A toy brand that sells online needs a palm-sized quadcopter with a camera. It is for children and beginners who fly indoors and want to keep their own video. Craft that arrive broken, or break on the first afternoon, come back as returns. The buyer must therefore be able to replace whatever hits the furniture without tools, and without fitting a part in the wrong place. The flyer must see which way the craft points in a dim room. Each sales label wants its own metallic colour on top.

It flies from the brand's existing 2.4 GHz handset and charges from the USB micro-B lead already in the box. It should sell near US$30.

The maker is a toy and small-electronics firm with a toolroom, moulding, stamping, painting, printing, die cutting, welding and board assembly. Its suppliers cover motors, batteries, optics, springs, fasteners and circuit boards.

| Need | Target or limit |
|---|---|
| Volume | 200,000 a year |
| Factory cost, without handset | US$9 at most |
| Size ready to fly | 105 x 105 x 40 mm at most |
| Mass ready to fly, with card | 27 g at most |
| Supply and mean flight power | 3.7 V nominal, 6 W |
| Flight on one charge | 0.09 h (5.4 min) |
| Full thrust to weight | 1.5 at least |
| Charging | 90 min at most, at 10 to 35 °C |
| Control range | 40 m |
| Video | 640 x 480, to a microSD card (15 x 11 x 1 mm) |
| Finger push on the card | 10 N |
| Wall bump at 1 m/s | nothing broken, blades stay clear |
| Toy safety, age 8 and up | EN 71-1, EN IEC 62115 |

**Design reasoning**

**What 27 grams and 105 mm allow**

1. **Energy.** 6 W for 0.09 h is 0.54 Wh, or 146 mAh at 3.7 V. I take a 150 mAh lithium polymer cell, 20 x 20 x 7 mm. Each rotor must carry 27 / 4 = 6.75 g in hover and about 10 g in a climb.

2. **Four small rotors, driven directly.** The propellers are 37.6 mm across on motor axes 41 mm apart, which leaves 3.4 mm between tips. Geared 45 mm propellers would turn more slowly. With the same gaps and guards, though, the craft would be 48.4 + 2 x 29.25 = 107 mm wide, over the limit, and would need four gear pairs.

3. **Brushed coreless motors, 6 x 15 mm.** Brushless motors last longer, but each needs a three-phase driver. A brushed one needs a single MOSFET and a diode, and the cost aim decides it.
   - Hover at 24 g takes an estimated 0.22 mN m per motor. At the 27 g limit that is 0.22 x 27 / 24 = 0.25, against 0.26 rated.
   - A burst takes about 0.42 mN m and should lift 11 g per rotor. The motor gives 1.7 mN m at stall.
   - Full throttle draws about 3.5 A. The cell gives 35 x 0.15 = 5.25 A steadily.
   - The motor's two sintered bushes are the only bearings. They carry 0.11 N of thrust.

**One board as the skeleton**

4. **The flight board is the frame.** It is 0.8 mm FR4 with the body's four-armed outline, clamped between two shells. A small central board would leave the arms to the thin shells alone, and would need long motor leads. Here the leads are soldered about 6 mm from each motor's axis.

5. **The shells hold the motors, not the board.** Each can passes through a 7.6 mm hole without touching. It stands on a ledge in the lower shell, under a shoulder of the upper shell with 0.2 mm of play. Crush ribs near both ends grip it by 0.1 mm, so it can't tilt or rattle.

6. **Cell below, recorder above.** With the cell on top, the stack would be the recorder's chips at 22.6 mm, 7 mm of cell and 0.9 mm of wall: 30.5 mm above ground. The blades sweep from about 29.6 mm and would strike its corners. The cell therefore hangs in a belly box, 2 mm clear of the ground, between two foam pads. At full throttle its 0.2 ohm makes 3.5² x 0.2 = 2.5 W, so the box is slotted on both sides, behind and below.

7. **Two plastics for two shells.** The upper shell is ABS, 0.9 mm thick, because it must take metallic paint. The lower one is PP at 0.7 mm. This shop moulds ABS no thinner than 0.9 mm, which would add about 1 g.

8. **Four screws and four latches.** The screws sit 19.8 mm from the centre and keep the cell behind a tool. The arm tips lie some 15 mm further out, where latches stop the joint from gaping without four more screws.

**Blades near walls and fingers**

9. **Open guards.** Full rings of this radius would be 51 mm across on axes 41 mm apart, so they would collide. Each guard covers 108° instead. That is 54° to each side of its arm, so it passes the 45° point where a flat wall touches the craft's side. Blade tips run 4.8 mm inside it. All four guards are alike, in PP, and clip on from below.

10. **Propellers that pull off.** PA6 fills their thin blades, about 0.6 mm on average; the shop's limits are 0.7 mm for PP and 0.9 mm for ABS. Three flats grip the shaft by 0.06 mm. With equal shafts and hubs, one of the wrong hand would go on and only a dot would warn. The clockwise motors therefore carry a 1.5 mm brass sleeve on their 0.8 mm shaft, too thick for the other propeller's 0.9 mm bore. The clockwise propeller has a 4.4 mm hub, too wide for the 4 mm shrouds of the other two motors. A dot under each clockwise blade and under its arm shows where it belongs.

**Picture, lamps and wiring**

11. **A bought recorder with its camera on a ribbon.** Designing our own would gain nothing at this price. It lies face down on a moulded spacer, whose dowels take the push on the card. The 8 x 8 mm head sits in a pocket shared by both shells.

12. **Lamps under the arms.** LEDs of one colour in front and another behind, not drawn here, shine through clear lenses that stand 0.9 mm below each arm.

13. **Wires stay inside.**
    - Motor leads turn under the can and climb a channel in the pod.
    - The cell's leads are long enough to solder with the cell laid aside.
    - Three wires run to the recorder: trigger, ground, and supply from a 3.6 V converter that holds while the motors pull the cell down.
    - The 31 mm aerial, a quarter wave at 2.4 GHz, lies under the plastic crown.
    - The switch feeds the electronics only, so motor current doesn't pass its 0.3 A contacts.

**How the pieces are made**

- Upper shell: injection moulded ABS, straight pull, then painted. Steel from the core forms the card slot.
- Lower shell: injection moulded PP. Three slides form the slots of the belly box.
- Guards: injection moulded PP. A window under the hook lets the mould form it without a slide.
- Propellers: injection moulded PA6, in two hands.
- Bezel and spacer: injection moulded ABS. Lamp lenses: injection moulded clear PS.
- Pads: die-cut foam.
- Flight board: etched, routed, and broken from its panel.
- Bought: motors (the clockwise two with the sleeve pressed on), cell, recorder with camera, card, switch, socket and screws.

**Order of assembly**

1. Press the lamp lenses into the lower shell.
2. Fit switch, socket, spacer and upper pad to the board. Solder the aerial and cell leads, then stick on the cell and its lower pad.
3. Lower the board into the shell.
4. Press each motor down through the board and solder its leads from above.
5. Press in the recorder and the camera with its bezel, and solder the three wires.
6. Press on the upper shell and drive four screws from below.
7. Push on the propellers, then the guards from below, and insert the card.

Guards and propellers come off by hand. To change a motor, all guards and propellers come off first, then the upper shell, and two joints are unsoldered.

**Check against the brief**

- Volume: met in the choice of processes; moulding, die cutting and panelled boards suit 200,000 a year.
- Cost: not costed; the parts, moulding and assembly have to be added up against US$9 before release. Brushed motors, one guard for four places and a bought recorder serve it.
- Size: met, 92 x 92 x 35.5 mm over the guards as drawn. That leaves (105 - 92) / 2 = 6.5 mm a side for moving them out.
- Mass: to be tested with the larger guards that the wall bump calls for. As drawn it is about 24 g with guards and card, 3 g under the limit; 21 to 22 g without them.
- Supply: met, 3.7 V. Mean power: to be tested; hover should take 1.3 A x 3.7 V = 4.8 W.
- Flight time: to be tested. At a full 6 W it uses 0.54 of the cell's 0.555 Wh, which leaves almost no reserve.
- Thrust to weight: to be tested; the estimate is 44 / 24 = 1.8, or 44 / 27 = 1.6 at the mass limit.
- Charging: to be tested. 150 mAh at 0.13 A is 69 min before any taper. The charger works between 4 and 44 °C.
- Range: to be tested with the painted shell on, since metallic paint over the aerial can weaken the signal.
- Video and card: met by the recorder, which is specified for 640 x 480 and has a socket for the 15 x 11 x 1 mm microSD card.
- Card push: to be tested on the bought socket. The spacer's two dowels see 10 / (2 x 1.29) = 3.9 MPa in shear. Bending governs: 5 N acts 2.3 mm above the rail on each 1.76 mm post, which makes 5 x 2.3 / 0.53 = 22 MPa, about half the yield of ABS.
- Wall bump: missed. A 27 g craft at 1 m/s brings 13.5 mJ. At an estimated 0.2 N/mm, one guard gives 11.6 mm, more than the 4.8 mm to the blades. The force of 2.3 N is under its estimated 3 N yield, so it should spring back. Contact starts near 0.4 m/s. Before release the guards must stand further out, for which the 105 mm limit has room, and be both stiffer and stronger, so that the blades stay clear and the guards still spring back. Moved out by 6 mm they would leave 10.8 mm. One guard would then need at least 2 x 13.5 / 10.8² = 0.23 N/mm and a yield above 0.23 x 10.8 = 2.5 N, on longer struts that bend more. The section that gives this within the mass limit has to be worked out.
- Changing parts without tools: met in the layout for guards and propellers; the force to free them is to be tested.
- No part in the wrong place: met for the guards, which fit any arm, and for the propellers. The sleeve is 1.5 - 0.9 = 0.6 mm too thick for the wrong bore. The clockwise hub, 4.3 mm at its foot, is 4.3 - 4 = 0.3 mm too wide for the wrong shroud.
- Direction in a dim room: to be tested; the two lamp colours serve it.
- Own colour for each label: met, by paint on the upper shell.
- Handset: to be tested. Charging lead: met by the micro-B socket.
- Toy safety: to be tested. Fingers can still reach the blades from above. The controller stops all four motors when one is blocked for 0.1 s, and the craft's box and manual, not yet drawn up, must warn to keep fingers, hair and eyes away. A blade's blow on a finger, and reach from the sides and below, have to be tested. If the blow can injure, every side that a finger can reach needs bars. Those over the blades must be a separate part that clips on from above, since the guards go on from below.
- Arriving whole and lasting the first afternoon: not shown. Drops of the packed craft, whose packing is still to be designed, and falls from flying height have to be tested.
- Other weak spot: hover uses about 85 % of the motors' rated torque, and 0.25 / 0.26 = 96 % at 27 g, so extra load shortens their life. How many flights they last at 27 g must be found by an endurance run.
- Change not yet in the model: it still has the guards in their present place and strength.

design.py (build123d, millimetres) builds the pieces and their assembly, and ends with product, the parts list, where each made piece names the folder of its shop programs. Its other words: bodies: what moves as one, the first standing still; joins: how the copies of a body hold; joints: a tree, each at 0 in the pose drawn; holds_by: the pair that keeps a setting, or hand, or load; flexible: thin and springy; stops: copies that meet at the end of a range; cables: drawn only; order: each copy with the way it comes from, and how far; show: about six seconds of the product at work; yearly: how many are made in a year; spec: the ratings, loads, sizes and flows of such a product; drives: what moves each axis; balances: it walks, flies, swims or balances. Part 1 of 2:

FILE: design.py
import functools
import math

from build123d import *


# Layout. The camera looks toward -y. Each arm has its own frame: origin on the floor under the motor, x outward, y across.
ARM = 29  # centre to motor axis
ARMS = {"front right": 225, "front left": 315, "rear left": 45, "rear right": 135}
HANDS = (1, -1, 1, -1)  # 1 turns anticlockwise, seen from above
BLADE_ANGLES = (-29, 28, -45, 42)
DRAFT, LEAD_IN = 1, 0.4
SHUT_OFF = 3  # lean of a mould's steel where it shuts on steel
RIM = 17  # top of the lower shell, underside of the flight board, axis of the lens
BOARD_T = 0.8
DECK = RIM + BOARD_T

# Outline that both shells and the flight board share
WAIST = 13.3
WAIST_R, WAIST_TURN = 26, 12
BAY_R, BAY_TURN = 8.5, 41.5
TIP, TIP_R = 5.3, 3

# Upper shell
UPPER_WALL = 0.9
CROWN, CROWN_R = 26.9, 135
FLANK_LEAN, SHOULDER_R = 7.5, 2.1
COLLAR_D, COLLAR_TOP, COLLAR_R = 8.5, 26.9, 0.45
SHROUD_BORE, SHROUD_TOP = {1: 4, -1: 5}, 29.2  # the bore goes by the propeller's hand
SHROUD_WALL = 0.95  # about the least that ABS fills
CROWN_HOLE_D, CROWN_HOLE_AT = 1.6, (-6.5, 8.8)
SLOT_W, SLOT_TOP = 17.4, 21
SKIRT_W = 12.8
INNER_RIB_W, CLAMP_RIB_L = 1, 1.4
CATCH_W, CATCH_OUT, CATCH_TOP, CATCH_PLAY = 3, 5.8, 19.3, 0.3

# Lower shell
LOWER_WALL = 0.7
KEEL, KEEL_LEAN, KEEL_R = 13.1, 4, 1.3
TRAY_FLOOR = KEEL + LOWER_WALL
BOX_W, BOX_L, BOX_BOTTOM, BOX_R = 23, 25, 2, 0.6
VENT_W, VENT_PITCH, VENT_BOTTOM, VENT_TOP = 2.2, 4.4, 3.5, 10.9
FLOOR_VENT_L, FLOOR_VENT_W, SPINE_W = 7.5, 3, 5  # slots on both sides of the strip that carries the cell
REAR_VENTS = 5
POD_D, POD_BOTTOM, POD_FLARE_D = 8.4, 8, 9.8
LEG_BORE, LEG_ROOT_W, LEG_TIP_W, LEG_R = 6.5, 4.4, 3.6, 0.7
SEAT_DEEP, SEAT_MOUTH_D, LEDGE_W = 0.5, 8.4, 0.7  # over the motor's seat the pod is cored to follow its flare
DUCT_W, DUCT_REACH = 2, 4.5  # way of the motor leads
LATCH_W, LATCH_IN, LATCH_OUT, LATCH_TOP, LATCH_KNEE, LATCH_R = 8.4, 5.45, 6.75, 20.9, 15.6, 1.5
PIP_D, PIP_H, PIP_AT = 0.9, 0.3, 4.5  # a dot under each clockwise blade and under its arm tells the hand

# Lamp lens: it leads an LED's light through the floor of each arm into a dome that shows from all sides
LAMP_AT, LAMP_D, LAMP_GRIP, LAMP_PROUD, LAMP_GAP = (-6.6, 2.55), 1.6, 0.06, 0.9, 0.9
LAMP_COLLAR_D, LAMP_COLLAR_T = 2.2, 0.8

# Camera: an 8 x 8 head in a housing that is half in each shell
CAMERA_W, CAMERA_DEEP, CAMERA_FRONT, CAMERA_PLAY = 8, 3, -13.6, 0.2
CAMERA_BACK = CAMERA_FRONT + CAMERA_DEEP
CAMERA_GRIP, SADDLE_AT, SADDLE_DEEP, LUG_T = 0.1, 3.75, 1.2, 0.95  # crush ribs round the head
BARREL_D, BARREL_L, LENS_D = 4.55, 2.6, 1.9
RING_D, RING_FRONT = 8.5, -16.5
BEZEL_D, BEZEL_L, BEZEL_FACE, APERTURE_D = 6.3, 3.5, 0.9, 2.7
NOTCHES, NOTCH_R, NOTCH_DEEP = 8, 0.55, 0.7
BEZEL_GRIP, BEZEL_PLAY, FLANGE_D, FLANGE_T = 0.05, 0.15, 7, 0.6

# Shell screws, tapping 1.2 x 5
SCREW_D, SCREW_L, SCREW_HEAD_D, SCREW_HEAD_H = 1.2, 5, 2.3, 1
SCREW_AT, SCREW_SEAT = -9.2, RIM - 1
PILOT_D, PILOT_L, CLEAR_D, WELL_D, BOSS_D = 0.95, 6.8, 1.5, 2.7, 2.8

# Coreless motor 6 x 15
MOTOR_D, MOTOR_L, SHAFT_D, SHAFT_OUT, NOSE_D, NOSE_L = 6, 15, 0.8, 5, 2.2, 0.5
CAN_WALL, END_CAP_L, STEM_D, STEM_L, BUSH_L = 0.45, 2, 1.7, 11, 1.2
MAGNET_D, MAGNET_L, CUP_BORE, CUP_D, CUP_L = 3.6, 9.6, 3.9, 4.8, 10.8
MOTOR_SEAT = 10.8
MOTOR_FACE = MOTOR_SEAT + MOTOR_L
MOTOR_PLAY = 0.2  # round the can in the pod, and over it
MOTOR_HOLE_D = 7.6  # in the board; the shells hold the can
MOTOR_STOP = MOTOR_FACE + MOTOR_PLAY
MOTOR_GRIP, CRUSH_RIBS, CRUSH_W, CRUSH_L, CRUSH_LEAD = 0.1, 4, 0.5, 1.7, 0.6
SLEEVE_D, SLEEVE_L, SLEEVE_GRIP = 1.5, 4, 0.01  # on the shaft of a clockwise motor

# Propeller, from the underside of its hub. Hub and bore go by the hand, so that neither propeller seats on the other's motor.
HUB_BOTTOM, HUB_H, DIMPLE_D, DIMPLE_L = 27.1, 6, 0.8, 1.2
HUB_D, PIN_D = {1: 3.4, -1: 4.4}, {1: SHAFT_D, -1: SLEEVE_D}
HUB_PLAY, HUB_GRIP, HUB_FLATS = 0.1, 0.06, 3
HUB_DEEP = MOTOR_FACE + SHAFT_OUT - HUB_BOTTOM
BLADE_Z, BLADE_EDGE = 3.4, 0.3
BLADE = (  # radius, chord, pitch angle, thickness
    (0.6, 2.7, 22, 0.85), (3, 3.6, 20.5, 0.85), (6, 4.6, 18.5, 0.8), (9, 5.1, 16.5, 0.75), (12, 5.2, 15, 0.7),
    (14.5, 4.7, 14, 0.7), (16.4, 3.8, 13, 0.65), (17.8, 2.6, 12.5, 0.55), (18.5, 1.5, 12, 0.45), (18.8, 0.6, 12, 0.35))

# Guard, in its arm's frame
CLIP_H, CLIP_WALL = 3, 0.8
CLIP_TOP = POD_BOTTOM + CLIP_H
TAB_W, TAB_FOOT, TAB_IN, TAB_OUT, TAB_TOP = 9.1, 5.9, 7.15, 8.4, 20.2
HOOK_W, HOOK_IN, HOOK_TOP = 4.4, 6.1, 22.3
CLIP_GRIP, HOOK_PLAY = 0.08, 0.2
HOOK_UNDER = LATCH_TOP + HOOK_PLAY
STEM_Z, STEM_NECK, STEM_NECK_W, STEM_ROOT_W = 13.9, 12.8, 3.2, 7.6
BOWL_FLAT, BOWL_ARCS = 12, ((8, 48), (22, 38))  # radius of the flat; radius and turn of each arc
GUARD_WALL, GUARD_TOP, GUARD_SPAN, BAND_H, LIP_W = 0.8, 35.5, 108, 2, 1.6
STRUT_FORK, STRUT_ANGLE, STRUT_W, FORK_R = 13.6, 62.5, 2.2, 9
RIB_W, RIB_DEEP = 1.3, 1.5
FORK_THICKER, RIB_DEEPER = 0.3, 1.1  # under the fork, running out up the struts
FLARE_ANGLE, FLARE_W, FLARE_H = 32.5, 10, 5.8
GUSSET_W, GUSSET_TOP, GUSSET_BOTTOM = 0.8, 16.6, 9.5

# Cell 702020 between two pads, which are drawn free and squeezed by 27%
CELL_T, CELL_W, CELL_L, CELL_TAPE_L, CELL_LEAD_D = 7, 20, 20, 6, 1.2
BOX_FLOOR = BOX_BOTTOM + LOWER_WALL
CELL_Y, CELL_Z = 0.5, 5.6
PAD_W, PAD_R, LOWER_PAD_T, UPPER_PAD_T = 6, 1, 4, 6
PAD_SINK = 0.65  # of the squeeze, so much is drawn into the floor or the board, the rest into the cell

# Recorder module, face down on the posts of a spacer that is pegged into both boards
SPACER_T, POST_D, POST_XS, POST_Y, RAIL_W, RAIL_H = 3.2, 1.8, (-4, 6.5), 7.8, 1.2, 1.2
DOWEL_D, DOWEL_GRIP, DOWEL_UP, DOWEL_DOWN = 1.2, 0.08, 0.55, 1
POSTS = [(x, side * POST_Y) for x in POST_XS for side in (1, -1)]
DOWELS = POSTS[2:]
RECORDER_L, RECORDER_W, RECORDER_T, RECORDER_X, RECORDER_GRIP = 18, 19, 0.6, 2.7, 0.04
RECORDER_Z = DECK + SPACER_T
RECORDER_TOP = RECORDER_Z + RECORDER_T
HOLDER_L, HOLDER_W, HOLDER_H, HOLDER_MOUTH, HOLDER_FLARE = 14, 13, 1.5, 10.7, 0.3
CARD_L, CARD_W, CARD_T, CARD_LIP_T, CARD_NOTCH_AT = 15, 11, 0.76, 1, 7  # microSD
CARD_END = 13.6  # latched; the catch lets go 0.8 further in, at the shell's skin
CARD_Z = RECORDER_Z - HOLDER_H + 0.35
SILL_BACK, SILL_FRONT, SILL_TOE, SILL_H, CHEEK_H = HOLDER_MOUTH + 0.1, 13.1, 0.3, 1.8, 2.9  # ramp and cheeks that lead the card in
RIBBON_W, RIBBON_T, RIBBON_R, RIBBON_DIP, RIBBON_PLUG_Y = 6, 0.15, 1, 60, -5.2

# On the flight board
SWITCH_AT, SWITCH_TURN, SWITCH_L, SWITCH_W, SWITCH_H = (-11.1, 0), 90, 6.7, 2.6, 1.4
LEVER_W, LEVER_T, LEVER_OUT, LEVER_TRAVEL = 1.3, 0.8, 2, 1.5
PEG_D, PEG_PITCH = 0.9, 3
SOCKET_AT, SOCKET_W, SOCKET_L, SOCKET_H, SOCKET_OUT = (0, 10.6), 7.5, 5, 2.45, 3.4  # USB micro-B; its mouth stands 0.7 beyond the board's edge
SOCKET_BORE_W, SOCKET_BORE_H, SOCKET_DEEP = 6.9, 1.85, 3.5
SOCKET_PINS, SOCKET_PIN_HOLE = ((2.5, -1.46), (-2.5, -1.46)), 0.85
SOCKET_TABS, SOCKET_TAB_SLOT = ((3.5, 1.24), (-3.5, 1.24)), (1.3, 0.6)
CHARGE_LAMP_AT, CHARGE_LAMP_W = (-6.2, 12.5), 1.8
MOTOR_PADS = ((-5.1, 3.1), (-5.1, -3.1))  # plus and minus, in the arm's frame
CELL_PADS = ((-8, 7.7), (5.6, 10.5))  # plus and minus: far apart, and both outside the recorder's outline
THERMISTOR_PAD = (-6.2, 10.2)
RECORDER_PADS = ((-8.8, -8.5), (-8.8, -7), (-8.8, -5.5))  # supply, ground, trigger
AERIAL_PAD = (-11.2, -5.7)
WIRE_D, WIRE_HOLE_D, CELL_HOLE_D = 0.5, 0.6, 1.3

# Where the board broke from its panel
BITES, BITE_PITCH, BITE_R, BITE_AT = 3, 1.4, 0.5, (-9.2, -4.9)

LOW = (Align.CENTER, Align.CENTER, Align.MIN)
HIGH = (Align.CENTER, Align.CENTER, Align.MAX)
UP, DOWN = [0, 0, 1], [0, 0, -1]


def tan(degrees):
    return math.tan(math.radians(degrees))


def on_arm(angle, x=0, y=0, z=0):
    return Rot(0, 0, angle) * Pos(ARM + x, y, z)


def each_arm(x=0, y=0, z=0):
    return [on_arm(angle, x, y, z) for angle in ARMS.values()]


def on_switch(x=0, y=0, z=0):
    return Pos(*SWITCH_AT, z) * Rot(0, 0, SWITCH_TURN) * Pos(x, y)


def nearest(sketch, *point):
    return sketch.vertices().sort_by_distance(point)[0]


def outline(inset=0, z=0):
    """The four-armed plan with its hollow flanks."""
    with BuildSketch() as quarter:
        with BuildLine():
            waist = JernArc((WAIST - inset, 0), (0, 1), WAIST_R + inset, -WAIST_TURN)
            bay = JernArc(waist @ 1, waist % 1, BAY_R + inset, -BAY_TURN)
            along = Vector(1, 1).normalized()
            tip = along * (ARM + TIP - inset)
            corner = bay @ 1 + (bay % 1) * ((tip - bay @ 1).dot(along) / (bay % 1).dot(along))
            Polyline(bay @ 1, corner, tip, (0, 0), waist @ 0)
        make_face()
        fillet(nearest(quarter, *corner), TIP_R - inset)
        mirror(about=Plane.XZ)
    with BuildSketch(Plane.XY.offset(z)) as plan:
        with PolarLocations(0, 4):
            add(quarter.sketch)
    return plan.sketch


@functools.cache
def upper_form(inset=0):
    """The upper shell's skin, or with an inset the room under it."""
    with BuildPart() as form:
        extrude(outline(inset / math.cos(math.radians(FLANK_LEAN)), DECK), amount=CROWN - DECK + 1, dir=(0, 0, 1), taper=FLANK_LEAN)
        with Locations((0, 0, CROWN - CROWN_R)):
            Sphere(CROWN_R - inset, rotation=(0, 90, 0), mode=Mode.INTERSECT)
        fillet(form.faces().filter_by(GeomType.SPHERE).edges(), SHOULDER_R - inset)
    return form.part


@functools.cache
def lower_form(inset=0):
    """The lower shell's tray and belly box, or with an inset the room in them."""
    top, corner = KEEL + 2 * LOWER_WALL, BOX_R - inset / 2
    with BuildPart() as belly:
        with BuildSketch(Plane.XY.offset(top)):
            RectangleRounded(BOX_W - 2 * inset, BOX_L - 2 * inset, corner + 0.3)
        extrude(amount=top - BOX_BOTTOM - inset, dir=(0, 0, -1), taper=DRAFT)
        fillet(belly.faces().sort_by(Axis.Z)[0].edges(), corner)
    with BuildPart() as form:
        extrude(outline(inset, RIM), amount=RIM - KEEL - inset, dir=(0, 0, -1), taper=KEEL_LEAN)
        fillet(form.faces().sort_by(Axis.Z)[0].edges(), KEEL_R - inset)
        add(belly.part)
    return form.part


def camera_housing(way, wall):
    """Half of the box round the camera: way is 1 for the brow, -1 for the chin. Without a wall it is the pocket."""
    half = CAMERA_W / 2 + CAMERA_PLAY + wall
    lean = half * tan(DRAFT)
    front = CAMERA_FRONT - CAMERA_PLAY - wall - lean
    with BuildPart() as housing:
        with BuildSketch(Plane.XY.offset(RIM)) as plan:
            with Locations((0, front)):
                Rectangle(2 * (half + lean), CAMERA_BACK - wall - front, align=(Align.CENTER, Align.MIN))
            if wall:
                fillet(plan.vertices(), wall + 0.2)
        extrude(amount=half, dir=(0, 0, way), taper=DRAFT)
        if wall:
            fillet(housing.faces().sort_by(Axis((0, 0, 0), (0, 0, way)))[-1].edges(), 0.9 * wall)
    return housing.part


def half_ring(way, diameter, back, front=RING_FRONT):
    """Half of the ring round the bezel."""
    with BuildPart() as ring:
        with BuildSketch(Plane.XZ.offset(-back)):
            with Locations((0, RIM)):
                Circle(diameter / 2)
                Rectangle(2 * diameter, diameter, align=(Align.CENTER, Align.MIN if way > 0 else Align.MAX), mode=Mode.INTERSECT)
        extrude(amount=back - front)
    return ring.part


def bezel_seat(way):
    with BuildPart() as seat:
        add(half_ring(way, BEZEL_D + 2 * BEZEL_PLAY, CAMERA_FRONT))
        add(half_ring(way, FLANGE_D + 2 * BEZEL_PLAY, CAMERA_FRONT, CAMERA_FRONT - FLANGE_T - BEZEL_PLAY))
    return seat.part


def crush_ribs(root_d):
    """They grip the can and give at their crests, so that the wall round them isn't stretched"""
    deep, top = (root_d - MOTOR_D + MOTOR_GRIP) / 2, CRUSH_L + 2 * CRUSH_LEAD
    with BuildPart() as rib:
        with BuildSketch(Plane.XZ):
            Polygon((0, 0), (deep, 0), (deep, top), (CRUSH_LEAD, top), (0, CRUSH_L), align=None)
        extrude(amount=CRUSH_W / 2, both=True)
    with BuildPart() as ribs:
        with PolarLocations((MOTOR_D - MOTOR_GRIP) / 2, CRUSH_RIBS, 180 / CRUSH_RIBS):
            add(rib.part)
    return ribs.part


def camera_ribs(way):
    """Crush ribs in one half of the camera's pocket: one on each side of the head, and two that it beds on"""
    crest, far = (CAMERA_W - CAMERA_GRIP) / 2, CAMERA_W / 2 + CAMERA_PLAY + 0.2
    with BuildPart() as ribs:
        with BuildSketch(Plane.XZ.offset(-CAMERA_FRONT - 0.1)):
            with Locations((0, RIM)):
                for side in (1, -1):
                    corners = [(side * x, way * z) for x, z in ((far, 0), (far, far), (crest, far), (crest, 2 * CRUSH_LEAD))]
                    Polygon(*corners[::side * way], align=None)
        extrude(amount=-CRUSH_W)
        with BuildSketch(Plane.XY.offset(RIM + way * crest)):
            with Locations((0, CAMERA_FRONT - 2 * CAMERA_PLAY)), GridLocations(2 * SADDLE_AT, 0, 2, 1):
                Rectangle(INNER_RIB_W, CAMERA_DEEP - 1, align=(Align.CENTER, Align.MIN))
        extrude(amount=way * (far - crest))
    return ribs.part


def camera_saddles():
    """Two ribs under the crown, notched to grip the head's top edge from the front and from behind"""
    top, grip = RIM + (CAMERA_W - CAMERA_GRIP) / 2, CAMERA_GRIP / 2
    front, low = CAMERA_FRONT - 2 * CAMERA_PLAY, top - SADDLE_DEEP
    with BuildPart() as saddles:
        with BuildSketch(Plane.XY.offset(low)):
            with Locations((0, front)), GridLocations(2 * SADDLE_AT, 0, 2, 1):
                Rectangle(INNER_RIB_W, CAMERA_BACK + LUG_T - front, align=(Align.CENTER, Align.MIN))
        extrude(amount=CROWN - low, taper=-0.6)
        add(upper_form(UPPER_WALL / 2) + camera_housing(1, UPPER_WALL / 2), mode=Mode.INTERSECT)
        with BuildSketch(Plane.YZ):
            Polygon((CAMERA_FRONT - 0.3, low), (CAMERA_BACK + 0.3, low), (CAMERA_BACK - grip, low + CRUSH_LEAD), (CAMERA_BACK - grip, top),
                    (CAMERA_FRONT + grip, top), (CAMERA_FRONT + grip, low + CRUSH_LEAD), align=None)
        extrude(amount=CAMERA_W, both=True, mode=Mode.SUBTRACT)
    return saddles.part


def card_slot():
    with BuildPart() as slot:
        with BuildSketch(Plane.YZ.offset(WAIST - 3)) as mouth:
            with Locations((0, DECK)):
                Trapezoid(SLOT_W + 0.2, SLOT_TOP - DECK, 87, align=(Align.CENTER, Align.MIN))
            fillet(mouth.vertices().group_by(Axis.Y)[-1], 0.5)
        extrude(amount=7)
    return slot.part


def motor_seat(hand):
    """The upper shell's collar over a motor, and the room in it."""
    throat = SHROUD_BORE[hand] / 2
    shroud = throat + SHROUD_WALL
    with BuildPart() as collar:
        with BuildSketch(Plane.XZ) as section:
            Polygon((0, SLOT_TOP), (COLLAR_D / 2 + 0.1, SLOT_TOP), (COLLAR_D / 2, COLLAR_TOP), (shroud + 0.05, COLLAR_TOP),
                    (shroud, SHROUD_TOP), (0, SHROUD_TOP), align=None)
            fillet(nearest(section, COLLAR_D / 2, COLLAR_TOP), COLLAR_R)
            fillet(nearest(section, shroud, SHROUD_TOP), COLLAR_R / 2)
        revolve(axis=Axis.Z)
    with BuildPart() as seat:  # ribbed bore for the can, shoulder that keeps it down, shroud round the hub
        bore = COLLAR_D / 2 - UPPER_WALL
        with BuildSketch(Plane.XZ):
            Polygon((0, SLOT_TOP), (bore + 0.08, SLOT_TOP), (bore, MOTOR_STOP), (throat + 0.05, MOTOR_STOP),
                    (throat, SHROUD_TOP), (0, SHROUD_TOP), align=None)
        revolve(axis=Axis.Z)
        with Locations(Pos(0, 0, MOTOR_STOP) * Rot(180, 0, 0)):
            add(crush_ribs(COLLAR_D - UPPER_WALL), mode=Mode.SUBTRACT)
    return collar.part, seat.part


def make_upper_shell():
    seats = [motor_seat(hand) for hand in HANDS[:2]]  # the hands alternate from arm to arm
    with BuildPart() as nose:  # brow, half ring, and the skirt that covers the board's edge beside them
        with BuildSketch(Plane.XY.offset(RIM)):
            add(outline())
            Rectangle(SKIRT_W, ARM, align=(Align.CENTER, Align.MAX), mode=Mode.INTERSECT)
        extrude(amount=BOARD_T, dir=(0, 0, 1))
        add(camera_housing(1, UPPER_WALL))
        add(half_ring(1, RING_D, CAMERA_FRONT - UPPER_WALL / 2))
        extrude(outline(UPPER_WALL / math.cos(math.radians(FLANK_LEAN)), RIM), amount=BOARD_T, dir=(0, 0, 1), mode=Mode.SUBTRACT)
    with BuildPart() as shell:
        add(upper_form())
        for k, (collar, seat) in enumerate(seats):
            with Locations(each_arm()[k::2]):
                add(collar)
        with Locations(each_arm(CATCH_OUT, 0, DECK)):  # catches for the latches
            Box(1, CATCH_W, CATCH_TOP - DECK, align=(Align.MAX, Align.CENTER, Align.MIN))
        add(nose.part)
        add(upper_form(UPPER_WALL), mode=Mode.SUBTRACT)
        add(camera_housing(1, 0), mode=Mode.SUBTRACT)
        add(bezel_seat(1), mode=Mode.SUBTRACT)
        add(camera_ribs(1))
        add(camera_saddles())
        add(card_slot(), mode=Mode.SUBTRACT)
        with BuildSketch(Plane.XY.offset(RECORDER_TOP - RECORDER_GRIP)):  # ribs that clamp the recorder on the spacer's posts
            with Locations(*POSTS):
                Rectangle(INNER_RIB_W, CLAMP_RIB_L)
        extrude(amount=CROWN - UPPER_WALL - RECORDER_TOP, taper=-0.6)
        for k, (collar, seat) in enumerate(seats):
            with Locations(each_arm()[k::2]):
                add(seat, mode=Mode.SUBTRACT)
        with Locations(each_arm(SCREW_AT, 0, DECK)):
            Cone(BOSS_D / 2, BOSS_D / 2 + 0.07, PILOT_L + 0.4, align=LOW)
            Cone(PILOT_D / 2, PILOT_D / 2 - 0.07, PILOT_L, align=LOW, mode=Mode.SUBTRACT)
            Cone(SCREW_D / 2, PILOT_D / 2 - 0.05, 0.3, align=LOW, mode=Mode.SUBTRACT)
        with Locations((*CROWN_HOLE_AT, CROWN)):
            Hole(CROWN_HOLE_D / 2, 3)
    return shell.part


def vents():
    """Slots in the sides of the belly box; the last runs on across the floor."""
    with BuildSketch(Plane.YZ) as slots:
        with Locations(*[(k * VENT_PITCH, (VENT_TOP + VENT_BOTTOM) / 2) for k in range(-2, 2)]):
            SlotOverall(VENT_TOP - VENT_BOTTOM, VENT_W, rotation=90)
        with Locations((2 * VENT_PITCH, VENT_TOP / 2)):
            SlotOverall(VENT_TOP, VENT_W, rotation=90)
    return slots.sketch


def rear_vents():
    with BuildSketch(Plane.XZ) as slots:
        with Locations((0, (VENT_TOP + VENT_BOTTOM) / 2)), GridLocations(VENT_PITCH, 0, REAR_VENTS, 1):
            SlotOverall(VENT_TOP - VENT_BOTTOM, VENT_W, rotation=90)
    return slots.sketch


def rim_notches():
    """Openings for the switch lever, the charge socket and the charge lamp"""
    with BuildPart() as notches:
        for turn, x, width, depth in ((SWITCH_TURN, 0, LEVER_W + LEVER_TRAVEL + 1, SWITCH_H + 0.2), (0, SOCKET_AT[0], SOCKET_W + 0.7, SOCKET_H + 0.15),
                                      (0, CHARGE_LAMP_AT[0], CHARGE_LAMP_W, SWITCH_H)):
            with BuildSketch(Plane.XZ.rotated((0, 0, turn)).offset(-WAIST - 2)):
                with Locations((x, RIM)):
                    Trapezoid(width, depth, 87, align=(Align.CENTER, Align.MIN), rotation=180)
            extrude(amount=4)
    return notches.part


def latch_window():
    """The opening in a latch that takes the upper shell's catch"""
    with BuildPart() as window:
        with BuildSketch(Plane.XY.offset(KEEL)):
            with Locations((TIP - 0.03, 0)):
                Rectangle(3, CATCH_W + 0.5, align=(Align.MIN, Align.CENTER))
        extrude(amount=CATCH_TOP + CATCH_PLAY - KEEL, taper=DRAFT)
    return window.part


def pod_plan(grow=0):
    """A motor pod with the duct on its inboard side."""
    with BuildSketch() as plan:
        Circle(POD_D / 2 + grow)
        RectangleRounded(DUCT_REACH + LOWER_WALL + grow, DUCT_W + 2 * (LOWER_WALL + grow), 1.2 + grow, align=(Align.MAX, Align.CENTER))
    return plan.sketch


def make_lower_shell():
    floor, seat_r = KEEL + LOWER_WALL / 2, MOTOR_D / 2 + MOTOR_PLAY
    with BuildPart() as legs:
        Cone(POD_D / 2 - POD_BOTTOM * tan(DRAFT), POD_D / 2, POD_BOTTOM + LEAD_IN, align=LOW)
        with BuildSketch(Plane.XZ) as side:
            Polygon((-LEG_TIP_W / 2, 0), (LEG_TIP_W / 2, 0), (LEG_ROOT_W / 2, POD_BOTTOM + 1), (-LEG_ROOT_W / 2, POD_BOTTOM + 1), align=None)
            fillet(side.vertices().group_by(Axis.Y)[0], LEG_R)
        extrude(amount=POD_D, both=True, mode=Mode.INTERSECT)
    with BuildPart() as pod:
        seat = Pos(0, 0, POD_BOTTOM + LEAD_IN) * pod_plan()
        extrude(seat, amount=CLIP_H - LEAD_IN)  # the guard's seat has no draft
        extrude(seat, amount=-LEAD_IN, taper=25)
        extrude(Pos(0, 0, floor) * pod_plan((floor - CLIP_TOP) * tan(2)), amount=CLIP_TOP - floor, taper=2)
        with Locations((0, 0, CLIP_TOP)):
            Cone(POD_D / 2, POD_FLARE_D / 2, floor - CLIP_TOP, align=LOW)
        add(legs.part)
    with BuildPart() as latch:  # its top is bevelled inward, to lead the catch in
        with BuildSketch(Plane.XY.offset(RIM)):
            RectangleRounded(2 * LATCH_OUT, LATCH_W, 1.1)
        extrude(amount=RIM - KEEL, both=True, taper=DRAFT)
        with BuildSketch(Plane.XZ):
            Polygon((TIP - 1.6, floor), (TAB_FOOT, floor), (LATCH_OUT + 0.2, LATCH_KNEE), (LATCH_OUT + 0.2, LATCH_TOP),
                    (LATCH_IN + 0.5, LATCH_TOP), (LATCH_IN, LATCH_TOP - 0.9), (LATCH_IN - 0.05, RIM), (TIP - 1.6, RIM), align=None)
        extrude(amount=LATCH_W, both=True, mode=Mode.INTERSECT)
        with BuildSketch(Plane.YZ):
            with Locations((0, LATCH_TOP + 0.05)):
                RectangleRounded(LATCH_W + 0.1, LATCH_TOP, LATCH_R, align=(Align.CENTER, Align.MAX))
        extrude(amount=2 * LATCH_OUT, mode=Mode.INTERSECT)
        add(latch_window(), mode=Mode.SUBTRACT)
    with BuildPart() as pillar:
        with Locations((SCREW_AT, 0, floor)):
            Cone(WELL_D / 2 + LOWER_WALL + 0.05, WELL_D / 2 + LOWER_WALL - 0.05, RIM - floor, align=LOW)
    with BuildPart() as bores:
        ledge, under = MOTOR_D / 2 - LEDGE_W, MOTOR_SEAT - LOWER_WALL
        with BuildSketch(Plane.XZ):  # hollow between the legs, ledge, ribbed seat for the can
            Polygon((0, 0), (LEG_BORE / 2 + 0.15, 0), (LEG_BORE / 2, under), (ledge, under), (ledge + 0.05, MOTOR_SEAT),
                    (seat_r, MOTOR_SEAT), (seat_r + 0.02, MOTOR_SEAT + SEAT_DEEP), (SEAT_MOUTH_D / 2, TRAY_FLOOR), (SEAT_MOUTH_D / 2 + 0.02, TRAY_FLOOR + 1),
                    (0, TRAY_FLOOR + 1), align=None)
        revolve(axis=Axis.Z)
        with Locations((0, 0, MOTOR_SEAT)):
            add(crush_ribs(SEAT_MOUTH_D), mode=Mode.SUBTRACT)
        with BuildSketch(Plane.XY.offset(MOTOR_SEAT)) as duct:
            RectangleRounded(DUCT_REACH, DUCT_W, 0.5, align=(Align.MAX, Align.CENTER))
        extrude(duct.sketch, amount=TRAY_FLOOR + 1 - MOTOR_SEAT, taper=-DRAFT)
        extrude(duct.sketch, amount=POD_BOTTOM - MOTOR_SEAT)
        with Locations((SCREW_AT, 0, KEEL)):
            Cone(WELL_D / 2 + 0.05, WELL_D / 2, SCREW_SEAT - KEEL, align=LOW)
            Cylinder(CLEAR_D / 2, RIM - KEEL, align=LOW)
        with Locations((*LAMP_AT, KEEL)):
            Cylinder((LAMP_D - LAMP_GRIP) / 2, LOWER_WALL, align=LOW)
    with BuildPart() as shell:
        add(lower_form())
        with Locations(each_arm()):
            add(pod.part)
            add(latch.part)
        add(camera_housing(-1, LOWER_WALL))
        add(half_ring(-1, RING_D, CAMERA_FRONT - LOWER_WALL / 2))
        add(lower_form(LOWER_WALL), mode=Mode.SUBTRACT)
        add(camera_housing(-1, 0), mode=Mode.SUBTRACT)
        add(bezel_seat(-1), mode=Mode.SUBTRACT)
        add(camera_ribs(-1))
        with Locations(each_arm()):
            add(pillar.part)
            add(bores.part, mode=Mode.SUBTRACT)
        extrude(vents(), amount=BOX_W / 2 + 1, both=True, mode=Mode.SUBTRACT)
        extrude(rear_vents(), amount=BOX_L / 2 + 1, dir=(0, 1, 0), mode=Mode.SUBTRACT)
        with BuildSketch(Plane.XY.offset(BOX_BOTTOM)):
            with Locations((0, -VENT_PITCH / 2)), GridLocations(SPINE_W + FLOOR_VENT_L, VENT_PITCH, 2, 4):
                SlotOverall(FLOOR_VENT_L, FLOOR_VENT_W)
        extrude(amount=LOWER_WALL, mode=Mode.SUBTRACT)
        add(rim_notches(), mode=Mode.SUBTRACT)
        with Locations(each_arm(LAMP_AT[0], -LAMP_AT[1], KEEL)[1::2]):
            Cone(PIP_D / 2 - PIP_H / 2, PIP_D / 2, PIP_H, align=HIGH)
    return shell.part


def meridian(depth, top=GUARD_TOP, drop=0):
    """The line of the bowl that a guard is cut from, so deep under its inner face and lowered by drop."""
    with BuildLine() as line:
        edge = Line((TAB_OUT - 0.5, STEM_Z - depth - drop), (BOWL_FLAT, STEM_Z - depth - drop))
        for radius, turn in BOWL_ARCS:
            edge = JernArc(edge @ 1, edge % 1, radius + depth, turn)
        Line(edge @ 1, edge @ 1 + (edge % 1) * ((top - (edge @ 1).Y) / (edge % 1).Y))
    return line.wire()


def bowl(near, far, drop, top=GUARD_TOP, lip=False):
    inner, outer = meridian(near, top), meridian(far, top, drop)
    with BuildPart() as shell:
        with BuildSketch(Plane.XZ.rotated((0, 0, -GUARD_SPAN / 2))) as section:
            with BuildLine():
                add([*inner.edges(), *outer.edges()])
                for end in (0, -1):
                    Line(*[tuple(line.vertices().sort_by(Axis.X)[end]) for line in (inner, outer)])
            make_face()
            if lip:
                edge = inner.bounding_box().max.X + LIP_W
                with Locations((edge, top)):
                    Rectangle(LIP_W - GUARD_WALL / 2, GUARD_WALL, align=(Align.MAX, Align.MAX))
                fillet(nearest(section, edge, top), GUARD_WALL / 2)
        revolve(axis=Axis.Z, revolution_arc=GUARD_SPAN)
    return shell.part


def fork_plan(width, stem=False):
    """Both struts from above: a V with a round bottom, and the stem to the tab."""
    reach, shift = 20, width / 2 / math.sin(math.radians(STRUT_ANGLE))
    far = STRUT_FORK + reach / tan(STRUT_ANGLE)
    back = [(STRUT_FORK - shift, 0)]
    if stem:
        neck = [(STRUT_FORK - shift + STEM_NECK_W / 2 / tan(STRUT_ANGLE), STEM_NECK_W / 2), (TAB_OUT - 1.5, STEM_ROOT_W / 2 + 0.9)]
        back = [*neck, *[(x, -y) for x, y in neck[::-1]]]
    with BuildSketch(Plane.XY.offset(GUARD_TOP)) as plan:
        Polygon((STRUT_FORK + shift, 0), (far + shift, reach), (far - shift, reach), *back, (far - shift, -reach), (far + shift, -reach), align=None)
        fillet(nearest(plan, STRUT_FORK + shift, 0), FORK_R - width / 2)
        for corner in {back[0], back[-1]}:
            fillet(nearest(plan, *corner), 2 if stem else FORK_R + width / 2)
    return plan.sketch


def hook_window():
    """The opening under the hook, through which its steel rises"""
    near, far, width, height = POD_D / 2 + CLIP_WALL, TAB_IN + 0.4, HOOK_W + 0.3, HOOK_UNDER - POD_BOTTOM
    lean = height * tan(SHUT_OFF)
    with BuildPart() as window:
        for z, inner, outer, across in ((POD_BOTTOM, near, far, width + 2 * lean), (HOOK_UNDER, near + lean, far - height * tan(0.7), width)):
            with BuildSketch(Plane.XY.offset(z)):
                with Locations((inner, 0)):
                    Rectangle(outer - inner, across, align=(Align.MIN, Align.CENTER))
        loft(ruled=True)
    return window.part


def make_guard():
    band_bottom, keel = GUARD_TOP - BAND_H, STEM_Z - RIB_DEEP - RIB_DEEPER
    with BuildPart() as flare:  # blends a strut into the band
        with BuildSketch(Plane.YZ.offset(20)):
            with BuildLine():
                side = RadiusArc((0.5, band_bottom - FLARE_H), (FLARE_W / 2, band_bottom), FLARE_H + 0.3)
                Polyline(side @ 1, (FLARE_W / 2, band_bottom + 1), (0, band_bottom + 1))
                Line(side @ 0, (0, band_bottom - FLARE_H))
                mirror(about=Plane.YZ)
            make_face()
        extrude(amount=8)
    with BuildPart() as band:
        with Locations((0, 0, band_bottom)):
            Cylinder(ARM, BAND_H, align=LOW)
        with Locations(Rot(0, 0, GUARD_SPAN / 2), Rot(0, 0, -GUARD_SPAN / 2)):  # bevelled lower corners
            with Locations((ARM, 0, band_bottom - 0.3)):
                Box(ARM / 2, 1.5, 1.5, rotation=(45, 0, 0), mode=Mode.SUBTRACT)
    with BuildPart() as basket:
        extrude(fork_plan(STRUT_W, stem=True), amount=GUARD_TOP - CLIP_TOP, dir=(0, 0, -1), taper=0.7)
        add(band.part)
        with Locations(Rot(0, 0, FLARE_ANGLE), Rot(0, 0, -FLARE_ANGLE)):
            add(flare.part)
        add(bowl(0, GUARD_WALL, FORK_THICKER, lip=True), mode=Mode.INTERSECT)
    with BuildPart() as rib:
        extrude(fork_plan(RIB_W + 0.45), amount=GUARD_TOP - GUSSET_BOTTOM, dir=(0, 0, -1), taper=0.6)
        add(bowl(GUARD_WALL / 2, RIB_DEEP, RIB_DEEPER, GUARD_TOP - GUARD_WALL / 2), mode=Mode.INTERSECT)
    with BuildPart() as tab:  # the hook's top is bevelled, to ride over the latch
        with BuildSketch(Plane.XZ):
            Polygon((TAB_IN, POD_BOTTOM), (TAB_OUT - 0.05, POD_BOTTOM), (TAB_OUT + 0.05, STEM_Z), (TAB_OUT - 0.05, HOOK_TOP), (TAB_IN - 0.1, HOOK_TOP),
                    (HOOK_IN, HOOK_UNDER + 0.3), (HOOK_IN, HOOK_UNDER), (TAB_IN + 0.15, HOOK_UNDER), (TAB_IN, CLIP_TOP), align=None)
        extrude(amount=TAB_W, both=True)
        for side in (1, -1):  # a knee on each rail of the clip
            with BuildSketch(Plane.XZ.offset(side * (TAB_W / 2 - CLIP_WALL))):
                Polygon((TAB_FOOT, CLIP_TOP), (TAB_IN + 0.3, CLIP_TOP), (TAB_IN + 0.3, LATCH_KNEE), align=None)
            extrude(amount=side * CLIP_WALL)
        with BuildSketch(Plane.YZ):
            with BuildLine():
                Polyline((0, POD_BOTTOM), (TAB_W / 2, POD_BOTTOM), (TAB_W / 2, CLIP_TOP), (TAB_W / 2 - 0.12, TAB_TOP - 0.4), (TAB_W / 2 - 0.5, TAB_TOP),
                         (HOOK_W / 2, TAB_TOP), (HOOK_W / 2 - 0.05, HOOK_TOP), (0, HOOK_TOP))
                mirror(about=Plane.YZ)
            make_face()
        extrude(amount=2 * TAB_OUT, mode=Mode.INTERSECT)
    with BuildPart() as guard:
        with BuildSketch(Plane.XY.offset(POD_BOTTOM)) as clip:
            Rectangle(TAB_IN + 0.3, TAB_W, align=(Align.MIN, Align.CENTER))
            Rectangle(TAB_IN, TAB_W - 2 * CLIP_WALL, align=(Align.MIN, Align.CENTER), mode=Mode.SUBTRACT)
            add(pod_plan(CLIP_WALL))
            fillet([nearest(clip, POD_D / 2 - 0.5, side * (TAB_W / 2 - CLIP_WALL)) for side in (1, -1)], 0.5)
            fillet([nearest(clip, x, side * y) for x, y in ((-POD_D / 2, 2.7), (2.5, TAB_W / 2)) for side in (1, -1)], 1.5)
            add(pod_plan(-CLIP_GRIP / 2), mode=Mode.SUBTRACT)
        extrude(amount=CLIP_H)
        add(tab.part)
        add(hook_window(), mode=Mode.SUBTRACT)
        add(basket.part)
        add(rib.part)
        with BuildSketch(Plane.XZ):  # gussets over and under the stem
            Polygon((TAB_OUT - 0.2, GUSSET_BOTTOM), (STEM_NECK - 0.4, keel), (STRUT_FORK + 1.1, keel + 0.45), (STRUT_FORK + 1.1, STEM_Z),
                    (STEM_NECK, STEM_Z - 0.1), (TAB_OUT - 0.2, GUSSET_TOP), align=None)
        extrude(amount=GUSSET_W / 2, both=True)
    return guard.part


def blade_plane(radius, angle, hand):
    """Across the blade, x along the chord; the leading edge is the higher one."""
    return Plane((radius, 0, BLADE_Z), x_dir=(0, 1, hand * tan(angle)), z_dir=(1, 0, 0))


def propeller(hand):
    with BuildPart() as blade:
        for radius, chord, angle, thickness in BLADE:
            half, edge, skew = chord / 2, BLADE_EDGE / 2, hand * BLADE_EDGE / 2 * tan(angle)
            with BuildSketch(blade_plane(radius, angle, hand)):
                with BuildLine():
                    back = ThreePointArc((-half + skew, edge), (0, thickness - edge), (half + skew, edge))
                    Polyline(back @ 1, (half - skew, -edge), (-half - skew, -edge), back @ 0)
                make_face()
        loft()
        if hand < 0:
            with Locations((PIP_AT, 0, BLADE_Z)):
                Cone(PIP_D / 2 - PIP_H / 2, PIP_D / 2, PIP_H + BLADE_EDGE / 2, align=HIGH)
    hub_r, bore = HUB_D[hand] / 2, (PIN_D[hand] + HUB_PLAY) / 2
    dome_r = hub_r - 0.15
    with BuildPart() as prop:
        with BuildSketch(Plane.XZ) as hub:
            Polygon((0, 0), (hub_r - 0.05, 0), (hub_r, BLADE_Z - 0.6), (dome_r, HUB_H), (0, HUB_H), align=None)
            fillet(nearest(hub, dome_r, HUB_H), dome_r - 0.1)
        revolve(axis=Axis.Z)
        with PolarLocations(0, 2):
            add(blade.part)
        with BuildSketch():  # flats grip the shaft or its sleeve, and the bore's floor stops the hub clear of the motor
            Circle(bore)
            RegularPolygon((PIN_D[hand] - HUB_GRIP) / 2, HUB_FLATS, major_radius=False, mode=Mode.INTERSECT)
        extrude(amount=HUB_DEEP, mode=Mode.SUBTRACT)
        Cone(bore + 0.3, bore - 0.1, 0.4, align=LOW, mode=Mode.SUBTRACT)
        with Locations((0, 0, HUB_H)):
            Hole(DIMPLE_D / 2, DIMPLE_L)
    return prop.part


def make_propeller_ccw():
    return propeller(1)


def make_propeller_cw():
    return propeller(-1)


def make_bezel():
    bore = (BARREL_D - BEZEL_GRIP) / 2
    with BuildPart() as bezel:
        Cone(BEZEL_D / 2, BEZEL_D / 2 - BEZEL_L * tan(DRAFT), BEZEL_L, align=LOW)
        Cylinder(FLANGE_D / 2, FLANGE_T, align=LOW)  # trapped behind the shells' ring
        Cylinder(bore, BEZEL_L - BEZEL_FACE, align=LOW, mode=Mode.SUBTRACT)
        Cone(bore + 0.2, bore, 0.3, align=LOW, mode=Mode.SUBTRACT)
        with Locations((0, 0, BEZEL_L)):
            Cone(LENS_D / 2 + 0.1, APERTURE_D / 2, BEZEL_FACE, align=HIGH, mode=Mode.SUBTRACT)
            with PolarLocations(BEZEL_D / 2 + 0.15, NOTCHES, 180 / NOTCHES):
                Cylinder(NOTCH_R, NOTCH_DEEP, align=HIGH, mode=Mode.SUBTRACT)
    return bezel.part


def board_plan():
    """The flight board is the frame: it has the body's outline, a bay for the camera, and for each motor a hole with a notch for its leads."""
    with BuildSketch() as plan:
        add(outline())
        for width, back in ((SKIRT_W + 0.3, -WAIST + UPPER_WALL + 0.15), (CAMERA_W + 1.2, CAMERA_BACK + CAMERA_PLAY)):
            with Locations((0, back)):
                RectangleRounded(width, WAIST, 0.5, align=(Align.CENTER, Align.MAX), mode=Mode.SUBTRACT)
        with Locations(each_arm()):
            Circle(MOTOR_HOLE_D / 2, mode=Mode.SUBTRACT)
            RectangleRounded(DUCT_REACH, DUCT_W, 0.5, align=(Align.MAX, Align.CENTER), mode=Mode.SUBTRACT)
        with Locations(on_arm(ARMS["rear left"], *BITE_AT)):
            with GridLocations(BITE_PITCH, 0, BITES, 1):
                Circle(BITE_R, mode=Mode.SUBTRACT)
    return plan.sketch


def make_flight_board():
    with BuildPart() as board:
        extrude(board_plan(), amount=BOARD_T, dir=(0, 0, 1))
        with Locations(each_arm(SCREW_AT)):
            Hole(CLEAR_D / 2)
        with Locations(*[place for pad in MOTOR_PADS for place in each_arm(*pad)], *RECORDER_PADS, AERIAL_PAD, THERMISTOR_PAD):
            Hole(WIRE_HOLE_D / 2)
        with Locations(*CELL_PADS):
            Hole(CELL_HOLE_D / 2)
        with Locations(on_switch()), GridLocations(PEG_PITCH, 0, 2, 1):
            Hole(PEG_D / 2)
        with Locations(*DOWELS):
            Hole(DOWEL_D / 2)
        with Locations(SOCKET_AT), Locations(*SOCKET_PINS):
            Hole(SOCKET_PIN_HOLE / 2)
        with BuildSketch():
            with Locations(SOCKET_AT), Locations(*SOCKET_TABS):
                SlotOverall(*SOCKET_TAB_SLOT, rotation=90)
        extrude(amount=BOARD_T, mode=Mode.SUBTRACT)
    return board.part


def cell_pad(thickness):
    with BuildPart() as pad:
        with BuildSketch():
            RectangleRounded(PAD_W, PAD_W, PAD_R)
        extrude(amount=thickness)
    return pad.part


def make_lower_pad():
    return cell_pad(LOWER_PAD_T)


def make_upper_pad():
    return cell_pad(UPPER_PAD_T)


def make_spacer():
    """It stands on the flight board. Its dowels take the push on the card, and its sill and cheeks lead the card into the holder."""
    mouth = CARD_W / 2 + 0.2
    with BuildPart() as sill:
        with BuildSketch():
            with Locations((SILL_BACK, 0)):
                Rectangle(SILL_FRONT - SILL_BACK, 2 * POST_Y + RAIL_W, align=(Align.MIN, Align.CENTER))
        extrude(amount=SILL_H, taper=DRAFT)
        with BuildSketch(Plane.XZ):
            Polygon((SILL_FRONT, SILL_TOE), (SILL_FRONT, SILL_H), (SILL_BACK + SILL_TOE, SILL_H), align=None)
        extrude(amount=RECORDER_W, both=True, mode=Mode.SUBTRACT)
    with BuildPart() as cheek:
        with BuildSketch():
            Polygon((SILL_BACK, mouth), (SILL_FRONT, POST_Y - RAIL_W), (SILL_FRONT, POST_Y + RAIL_W / 2), (SILL_BACK, mouth + 1.5 * RAIL_W), align=None)
        extrude(amount=CHEEK_H, taper=DRAFT)
    with BuildPart() as dowel:
        Cylinder((DOWEL_D + DOWEL_GRIP) / 2, DOWEL_DOWN + SPACER_T + DOWEL_UP, align=LOW)
        chamfer(dowel.edges().filter_by(GeomType.CIRCLE), 0.15)
    with BuildPart() as spacer:
        with BuildSketch():
            with Locations((POST_XS[0], 0)), GridLocations(0, 2 * POST_Y, 1, 2):
                Rectangle(SILL_BACK + RAIL_W - POST_XS[0], RAIL_W, align=(Align.MIN, Align.CENTER))
        extrude(amount=RAIL_H, taper=DRAFT)
        with Locations(*POSTS):
            Cone(POST_D / 2, POST_D / 2 - SPACER_T * tan(DRAFT), SPACER_T, align=LOW)
        with Locations(*[(x, y, -DOWEL_DOWN) for x, y in DOWELS]):
            add(dowel.part)
        add(sill.part)
        add(cheek.part)
        mirror(cheek.part, Plane.XZ)
    return spacer.part


def make_lamp_lens():
    """The underside of its collar lies on z = 0, on the arm's floor."""
    r, tip, top = LAMP_D / 2, LOWER_WALL + LAMP_PROUD, RIM - LAMP_GAP - TRAY_FLOOR
    with BuildPart() as lens:
        with BuildSketch(Plane.XZ) as section:
            Polygon((0, -tip), (r, -tip), (r, 0), (LAMP_COLLAR_D / 2, 0), (LAMP_COLLAR_D / 2 - 0.02, LAMP_COLLAR_T), (r, LAMP_COLLAR_T),
                    (r - 0.1, top), (0, top), align=None)
            fillet(nearest(section, r, -tip), r - 0.1)
        revolve(axis=Axis.Z)
    return lens.part


# Bought parts. The motor's front face lies on z = 0, with the shaft upward.
def make_motor_can():
    with BuildPart() as can:
        Cylinder(MOTOR_D / 2, MOTOR_L, align=HIGH)
        fillet(can.edges().group_by(Axis.Z)[-1], 0.3)
        Cylinder(NOSE_D / 2, NOSE_L, align=LOW)
        with Locations((0, 0, -CAN_WALL)):
            Cylinder(MOTOR_D / 2 - CAN_WALL, MOTOR_L, align=HIGH, mode=Mode.SUBTRACT)
        Hole(STEM_D / 2)
    return can.part


def make_motor_bearing():
    """The central sleeve, with an oil-filled bush at each end."""
    with BuildPart() as sleeve:
        with Locations((0, 0, NOSE_L)):
            Cylinder(STEM_D / 2, STEM_L + NOSE_L, align=HIGH)
        with Locations((0, 0, NOSE_L - BUSH_L)):
            Cylinder(SHAFT_D / 2 + 0.2, STEM_L + NOSE_L - 2 * BUSH_L, align=HIGH, mode=Mode.SUBTRACT)
        Hole(SHAFT_D / 2 + 0.03)
    return sleeve.part


def make_motor_magnet():
    with BuildPart() as magnet:
        with Locations((0, 0, -STEM_L)):
            Cylinder(MAGNET_D / 2, MAGNET_L, align=LOW)
        Hole(STEM_D / 2, STEM_L)
    return magnet.part


def make_motor_cap():
    """The plastic end cap with its two brushes."""
    with BuildPart() as cap:
        with Locations((0, 0, -MOTOR_L)):
            Cylinder(MOTOR_D / 2 - CAN_WALL, END_CAP_L, align=LOW)
        with Locations((0, 0, -MOTOR_L + 0.7)):
            Cylinder(MOTOR_D / 2 - 0.9, END_CAP_L, align=LOW, mode=Mode.SUBTRACT)
            with Locations((0, 0, 0.5)), GridLocations(0, 1.5, 1, 2):
                Box(MOTOR_D - 1.6, 0.15, 0.5, align=LOW)
    return cap.part


def make_motor_shaft():
    with BuildPart() as shaft:
        with Locations((0, 0, SHAFT_OUT)):
            Cylinder(SHAFT_D / 2, SHAFT_OUT + MOTOR_L - 0.8, align=HIGH)
        chamfer(shaft.edges().group_by(Axis.Z)[-1], 0.1)
    return shaft.part


def make_motor_winding():
    """The cup winding on its disc, and the commutator."""
    with BuildPart() as cup:
        with Locations((0, 0, -STEM_L - 1)):
            Cylinder(CUP_D / 2, CUP_L, align=LOW)
            Cylinder(0.62, 2, align=HIGH)
        with Locations((0, 0, -STEM_L - 0.15)):
            Cylinder(CUP_BORE / 2, CUP_L, align=LOW, mode=Mode.SUBTRACT)
        Hole(SHAFT_D / 2)
    return cup.part


def make_shaft_sleeve():
    """It makes a clockwise motor's shaft thicker, and ends level with its tip."""
    with BuildPart() as sleeve:
        with Locations((0, 0, SHAFT_OUT)):
            Cylinder(SLEEVE_D / 2, SLEEVE_L, align=HIGH)
        chamfer(sleeve.edges().group_by(Axis.Z)[-1], 0.1)
        with Locations((0, 0, SHAFT_OUT)):
            Cylinder((SHAFT_D - SLEEVE_GRIP) / 2, SLEEVE_L, align=HIGH, mode=Mode.SUBTRACT)
    return sleeve.part


def make_screw():
    with BuildPart() as screw:
        Cylinder(SCREW_HEAD_D / 2, SCREW_HEAD_H, align=LOW)
        fillet(screw.edges().group_by(Axis.Z)[-1], 0.42)
        Cylinder(SCREW_D / 2, SCREW_L - 0.8 * SCREW_D, align=HIGH)
        with Locations((0, 0, -SCREW_L)):
            Cone(0.1, SCREW_D / 2, 0.8 * SCREW_D, align=LOW)
        with Locations((0, 0, SCREW_HEAD_H)):
            for turn in (0, 90):
                Box(1.3, 0.3, 0.55, rotation=(0, 0, turn), align=HIGH, mode=Mode.SUBTRACT)
    return screw.part


def make_cell():
    with BuildPart() as cell:
        with Locations((0, -CELL_TAPE_L / 2, 0)):
            Box(CELL_W, CELL_L - CELL_TAPE_L, CELL_T, align=LOW)
        fillet(cell.edges().filter_by(Axis.Y), 1.2)
        fillet(cell.faces().sort_by(Axis.Y)[0].edges(), 0.6)
    return cell.part


def make_cell_tape():
    """The cell's tab end, with the protection board and the thermistor under polyimide tape."""
    with BuildPart() as tape:
        with Locations((0, (CELL_L - CELL_TAPE_L) / 2, 0)):
            Box(CELL_W, CELL_TAPE_L, CELL_T, align=LOW)
        fillet(tape.edges().filter_by(Axis.Y), 1.2)
        fillet(tape.faces().sort_by(Axis.Y)[-1].edges(), 0.9)
    return tape.part


def make_recorder_board():
    with BuildPart() as board:
        with BuildSketch():
            RectangleRounded(RECORDER_L, RECORDER_W, 1)
        extrude(amount=RECORDER_T)
        with Locations(*[(x - RECORDER_X, y) for x, y in DOWELS]):
            Hole(DOWEL_D / 2)
    return board.part

def make_recorder_chip():
    """Video controller, a 6 x 6 QFN."""
    with BuildPart() as chip:
        Box(6, 6, 0.85, align=LOW)
        with Locations((-2.2, 2.2, 0.85)):
            Hole(0.3, 0.1)
    return chip.part


def make_recorder_flash():
    """Firmware memory, a TSSOP with eight leads."""
    with BuildPart() as chip:
        Box(3, 4.4, 1, align=LOW)
        with GridLocations(0.65, 0, 4, 1):
            Box(0.25, 6.4, 0.2, align=LOW)
    return chip.part


def make_ribbon_plug():
    with BuildPart() as plug:
        Box(RIBBON_W + 2, 3, 1, align=LOW)
        with Locations((0, 0, 0.5)):
            Box(RIBBON_W, 2, RIBBON_T, align=(Align.CENTER, Align.MAX, Align.MIN), mode=Mode.SUBTRACT)
    return plug.part


def make_ribbon():
    """From the back of the camera head up, over a slack bow and into its plug."""
    level = RECORDER_TOP + 0.5 + RIBBON_T / 2 - RIM
    with BuildPart() as ribbon:
        with BuildSketch(Plane.YZ):
            with BuildLine():
                tail = Line((RIBBON_PLUG_Y - CAMERA_BACK, level), (3.5 * RIBBON_R + RIBBON_T / 2, level))
                dip = JernArc(tail @ 1, tail % 1, RIBBON_R, -RIBBON_DIP)
                rise = PolarLine(dip @ 1, (dip @ 1).X - RIBBON_T / 2 - RIBBON_R * (1 + math.sin(math.radians(RIBBON_DIP))), 180 - RIBBON_DIP,
                                 length_mode=LengthMode.HORIZONTAL)
                bow = JernArc(rise @ 1, rise % 1, RIBBON_R, 90 + RIBBON_DIP)
                Line(bow @ 1, (RIBBON_T / 2, 2))
            trace(line_width=RIBBON_T)
        extrude(amount=RIBBON_W / 2, both=True)
    return ribbon.part


def make_card_holder():
    """Push-push microSD socket with its spring catch; the flared mouth is at +x."""
    proud, floor = CARD_END - HOLDER_MOUTH, CARD_Z - RECORDER_Z
    with BuildPart() as holder:
        Box(HOLDER_L, HOLDER_W, HOLDER_H, align=(Align.MAX, Align.CENTER, Align.MAX))
        with Locations((0, 0, floor)):
            Box(CARD_L - proud, CARD_W + 0.1, CARD_T + 0.04, align=(Align.MAX, Align.CENTER, Align.MIN), mode=Mode.SUBTRACT)
        chamfer(holder.faces().sort_by(Axis.X)[-1].inner_wires()[0].edges(), HOLDER_FLARE)
        with Locations((proud - CARD_NOTCH_AT, CARD_W / 2 + 0.1, floor)):
            Cylinder(0.5, CARD_T + 0.04, align=LOW)
    return holder.part


def make_card():
    with BuildPart() as card:
        with BuildSketch():
            Polygon((0, -CARD_W / 2), (0, CARD_W / 2), (-8.6, CARD_W / 2), (-9.9, CARD_W / 2 - 1.3), (-CARD_L, CARD_W / 2 - 1.3), (-CARD_L, -CARD_W / 2), align=None)
            with Locations((-CARD_NOTCH_AT, CARD_W / 2)):
                Rectangle(1.2, 1.4, mode=Mode.SUBTRACT)
        extrude(amount=CARD_T)
        Box(1.5, CARD_W, CARD_LIP_T - CARD_T, align=(Align.MAX, Align.CENTER, Align.MAX))
    return card.part


def make_camera_head():
    with BuildPart() as head:
        Box(CAMERA_W, CAMERA_W, CAMERA_DEEP, align=HIGH)
        Cylinder(BARREL_D / 2, BARREL_L, align=LOW)
        chamfer(head.edges().group_by(Axis.Z)[-1], 0.2)
    return head.part


def make_lens():
    with BuildPart() as lens:
        Cylinder(LENS_D / 2, 0.55, align=LOW)
        fillet(lens.edges().group_by(Axis.Z)[-1], 0.45)
    return lens.part


def make_switch_body():
    """It hangs under the board, with the lever toward +y."""
    with BuildPart() as body:
        Box(SWITCH_L, SWITCH_W, SWITCH_H, align=HIGH)
        with Locations((0, SWITCH_W / 2, -SWITCH_H / 2)):
            Box(LEVER_W + LEVER_TRAVEL, 1.6, LEVER_T + 0.06, align=(Align.CENTER, Align.MAX, Align.CENTER), mode=Mode.SUBTRACT)
        with GridLocations(PEG_PITCH, 0, 2, 1):
            Cylinder(PEG_D / 2 - 0.08, 0.5, align=LOW)
    return body.part


def make_switch_lever():
    with BuildPart() as lever:
        with Locations((0, SWITCH_W / 2 + LEVER_OUT, -SWITCH_H / 2)):
            Box(LEVER_W, LEVER_OUT + 1.57, LEVER_T, align=(Align.CENTER, Align.MAX, Align.CENTER))
        fillet(lever.edges().filter_by(Axis.Z).group_by(Axis.Y)[-1], 0.3)
    return lever.part


def make_charge_socket():
    """USB micro-B. It hangs under the board by four soldered legs, with the keyed mouth toward +y."""
    wall = (SOCKET_H - SOCKET_BORE_H) / 2
    with BuildPart() as socket:
        for width, height, depth, corner, mode in ((SOCKET_W, SOCKET_H, SOCKET_L, 0.95, Mode.ADD), (SOCKET_BORE_W, SOCKET_BORE_H, SOCKET_DEEP, 0.75, Mode.SUBTRACT)):
            with BuildSketch(Plane.XZ.offset(-SOCKET_OUT)) as section:
                with Locations((0, -SOCKET_H / 2)):
                    Rectangle(width, height)
                chamfer(section.vertices().group_by(Axis.Y)[-1], corner)
            extrude(amount=depth, mode=mode)
        with Locations((0, SOCKET_OUT - 0.8, -SOCKET_H + wall + 0.25)):  # tongue
            Box(5, SOCKET_DEEP, 0.6, align=(Align.CENTER, Align.MAX, Align.MIN))
        with Locations((0, 0, BOARD_T - 0.1)):
            with Locations(*SOCKET_PINS):
                Box(wall, SOCKET_PIN_HOLE - 0.3, BOARD_T, align=HIGH)
            with Locations(*SOCKET_TABS):
                Box(wall, SOCKET_TAB_SLOT[0] - 0.4, 2 * BOARD_T, align=HIGH)
    return socket.part


def spot(place):
    return [round(v, 2) for v in place.position]


def motor_lead(angle, pad, colour):
    """Down from the end cap, round under the can, up the duct and the board's notch, and in a bow down into its hole."""
    side, duct, (x, y) = math.copysign(0.45, pad[1]), -(MOTOR_D / 2 + DUCT_REACH) / 2, pad
    across, spring = Vector(x - duct, y - side), DECK + 1
    way = (((0.1, 2 * side, MOTOR_SEAT), DOWN), ((duct / 2, 1.2 * side, MOTOR_SEAT - 2), (-1, 0, 0)), ((duct, side, MOTOR_SEAT), UP),
           ((duct, side, spring), UP), (((x + duct) / 2, (y + side) / 2, spring + across.length / 2), tuple(across.normalized())),
           ((x, y, spring), DOWN), ((x, y, DECK), DOWN))
    return {"d": WIRE_D, "finish": f"{colour} plastic",
            "through": [["frame", spot(on_arm(angle, *point)), spot(Rot(0, 0, angle) * Pos(*heading))] for point, heading in way]}


def cell_lead(pad, lane, d, colour):
    """Right across the top of the cell's tab end, and up into its hole: long enough to solder it with the cell laid aside."""
    side, (x, y), z = math.copysign(1, pad[0]), pad, round(CELL_Z + CELL_T + d / 2, 2)
    bend = 3 * d + 0.2
    return {"d": d, "finish": f"{colour} plastic", "through": [
        ["frame", [-side * (CELL_W / 2 - 1.5), lane, z], [side, 0, 0]], ["frame", [-side * 4, lane, z], [side, 0, 0]],
        ["frame", [round(x - side * bend, 2), y, z], [side, 0, 0]], ["frame", [x, y, RIM], UP]]}


def recorder_wire(pad, colour):
    x, y = pad
    return {"d": WIRE_D, "finish": f"{colour} plastic", "through": [
        ["frame", [x, y, DECK], [0, 0, 1]], ["frame", [x, y, RECORDER_TOP], [0, 0, 1]],
        ["frame", [x + 1.8, y, RECORDER_TOP + 1.8], [1, 0, 0]], ["frame", [x + 3.6, y, RECORDER_TOP], [0, 0, -1]]]}
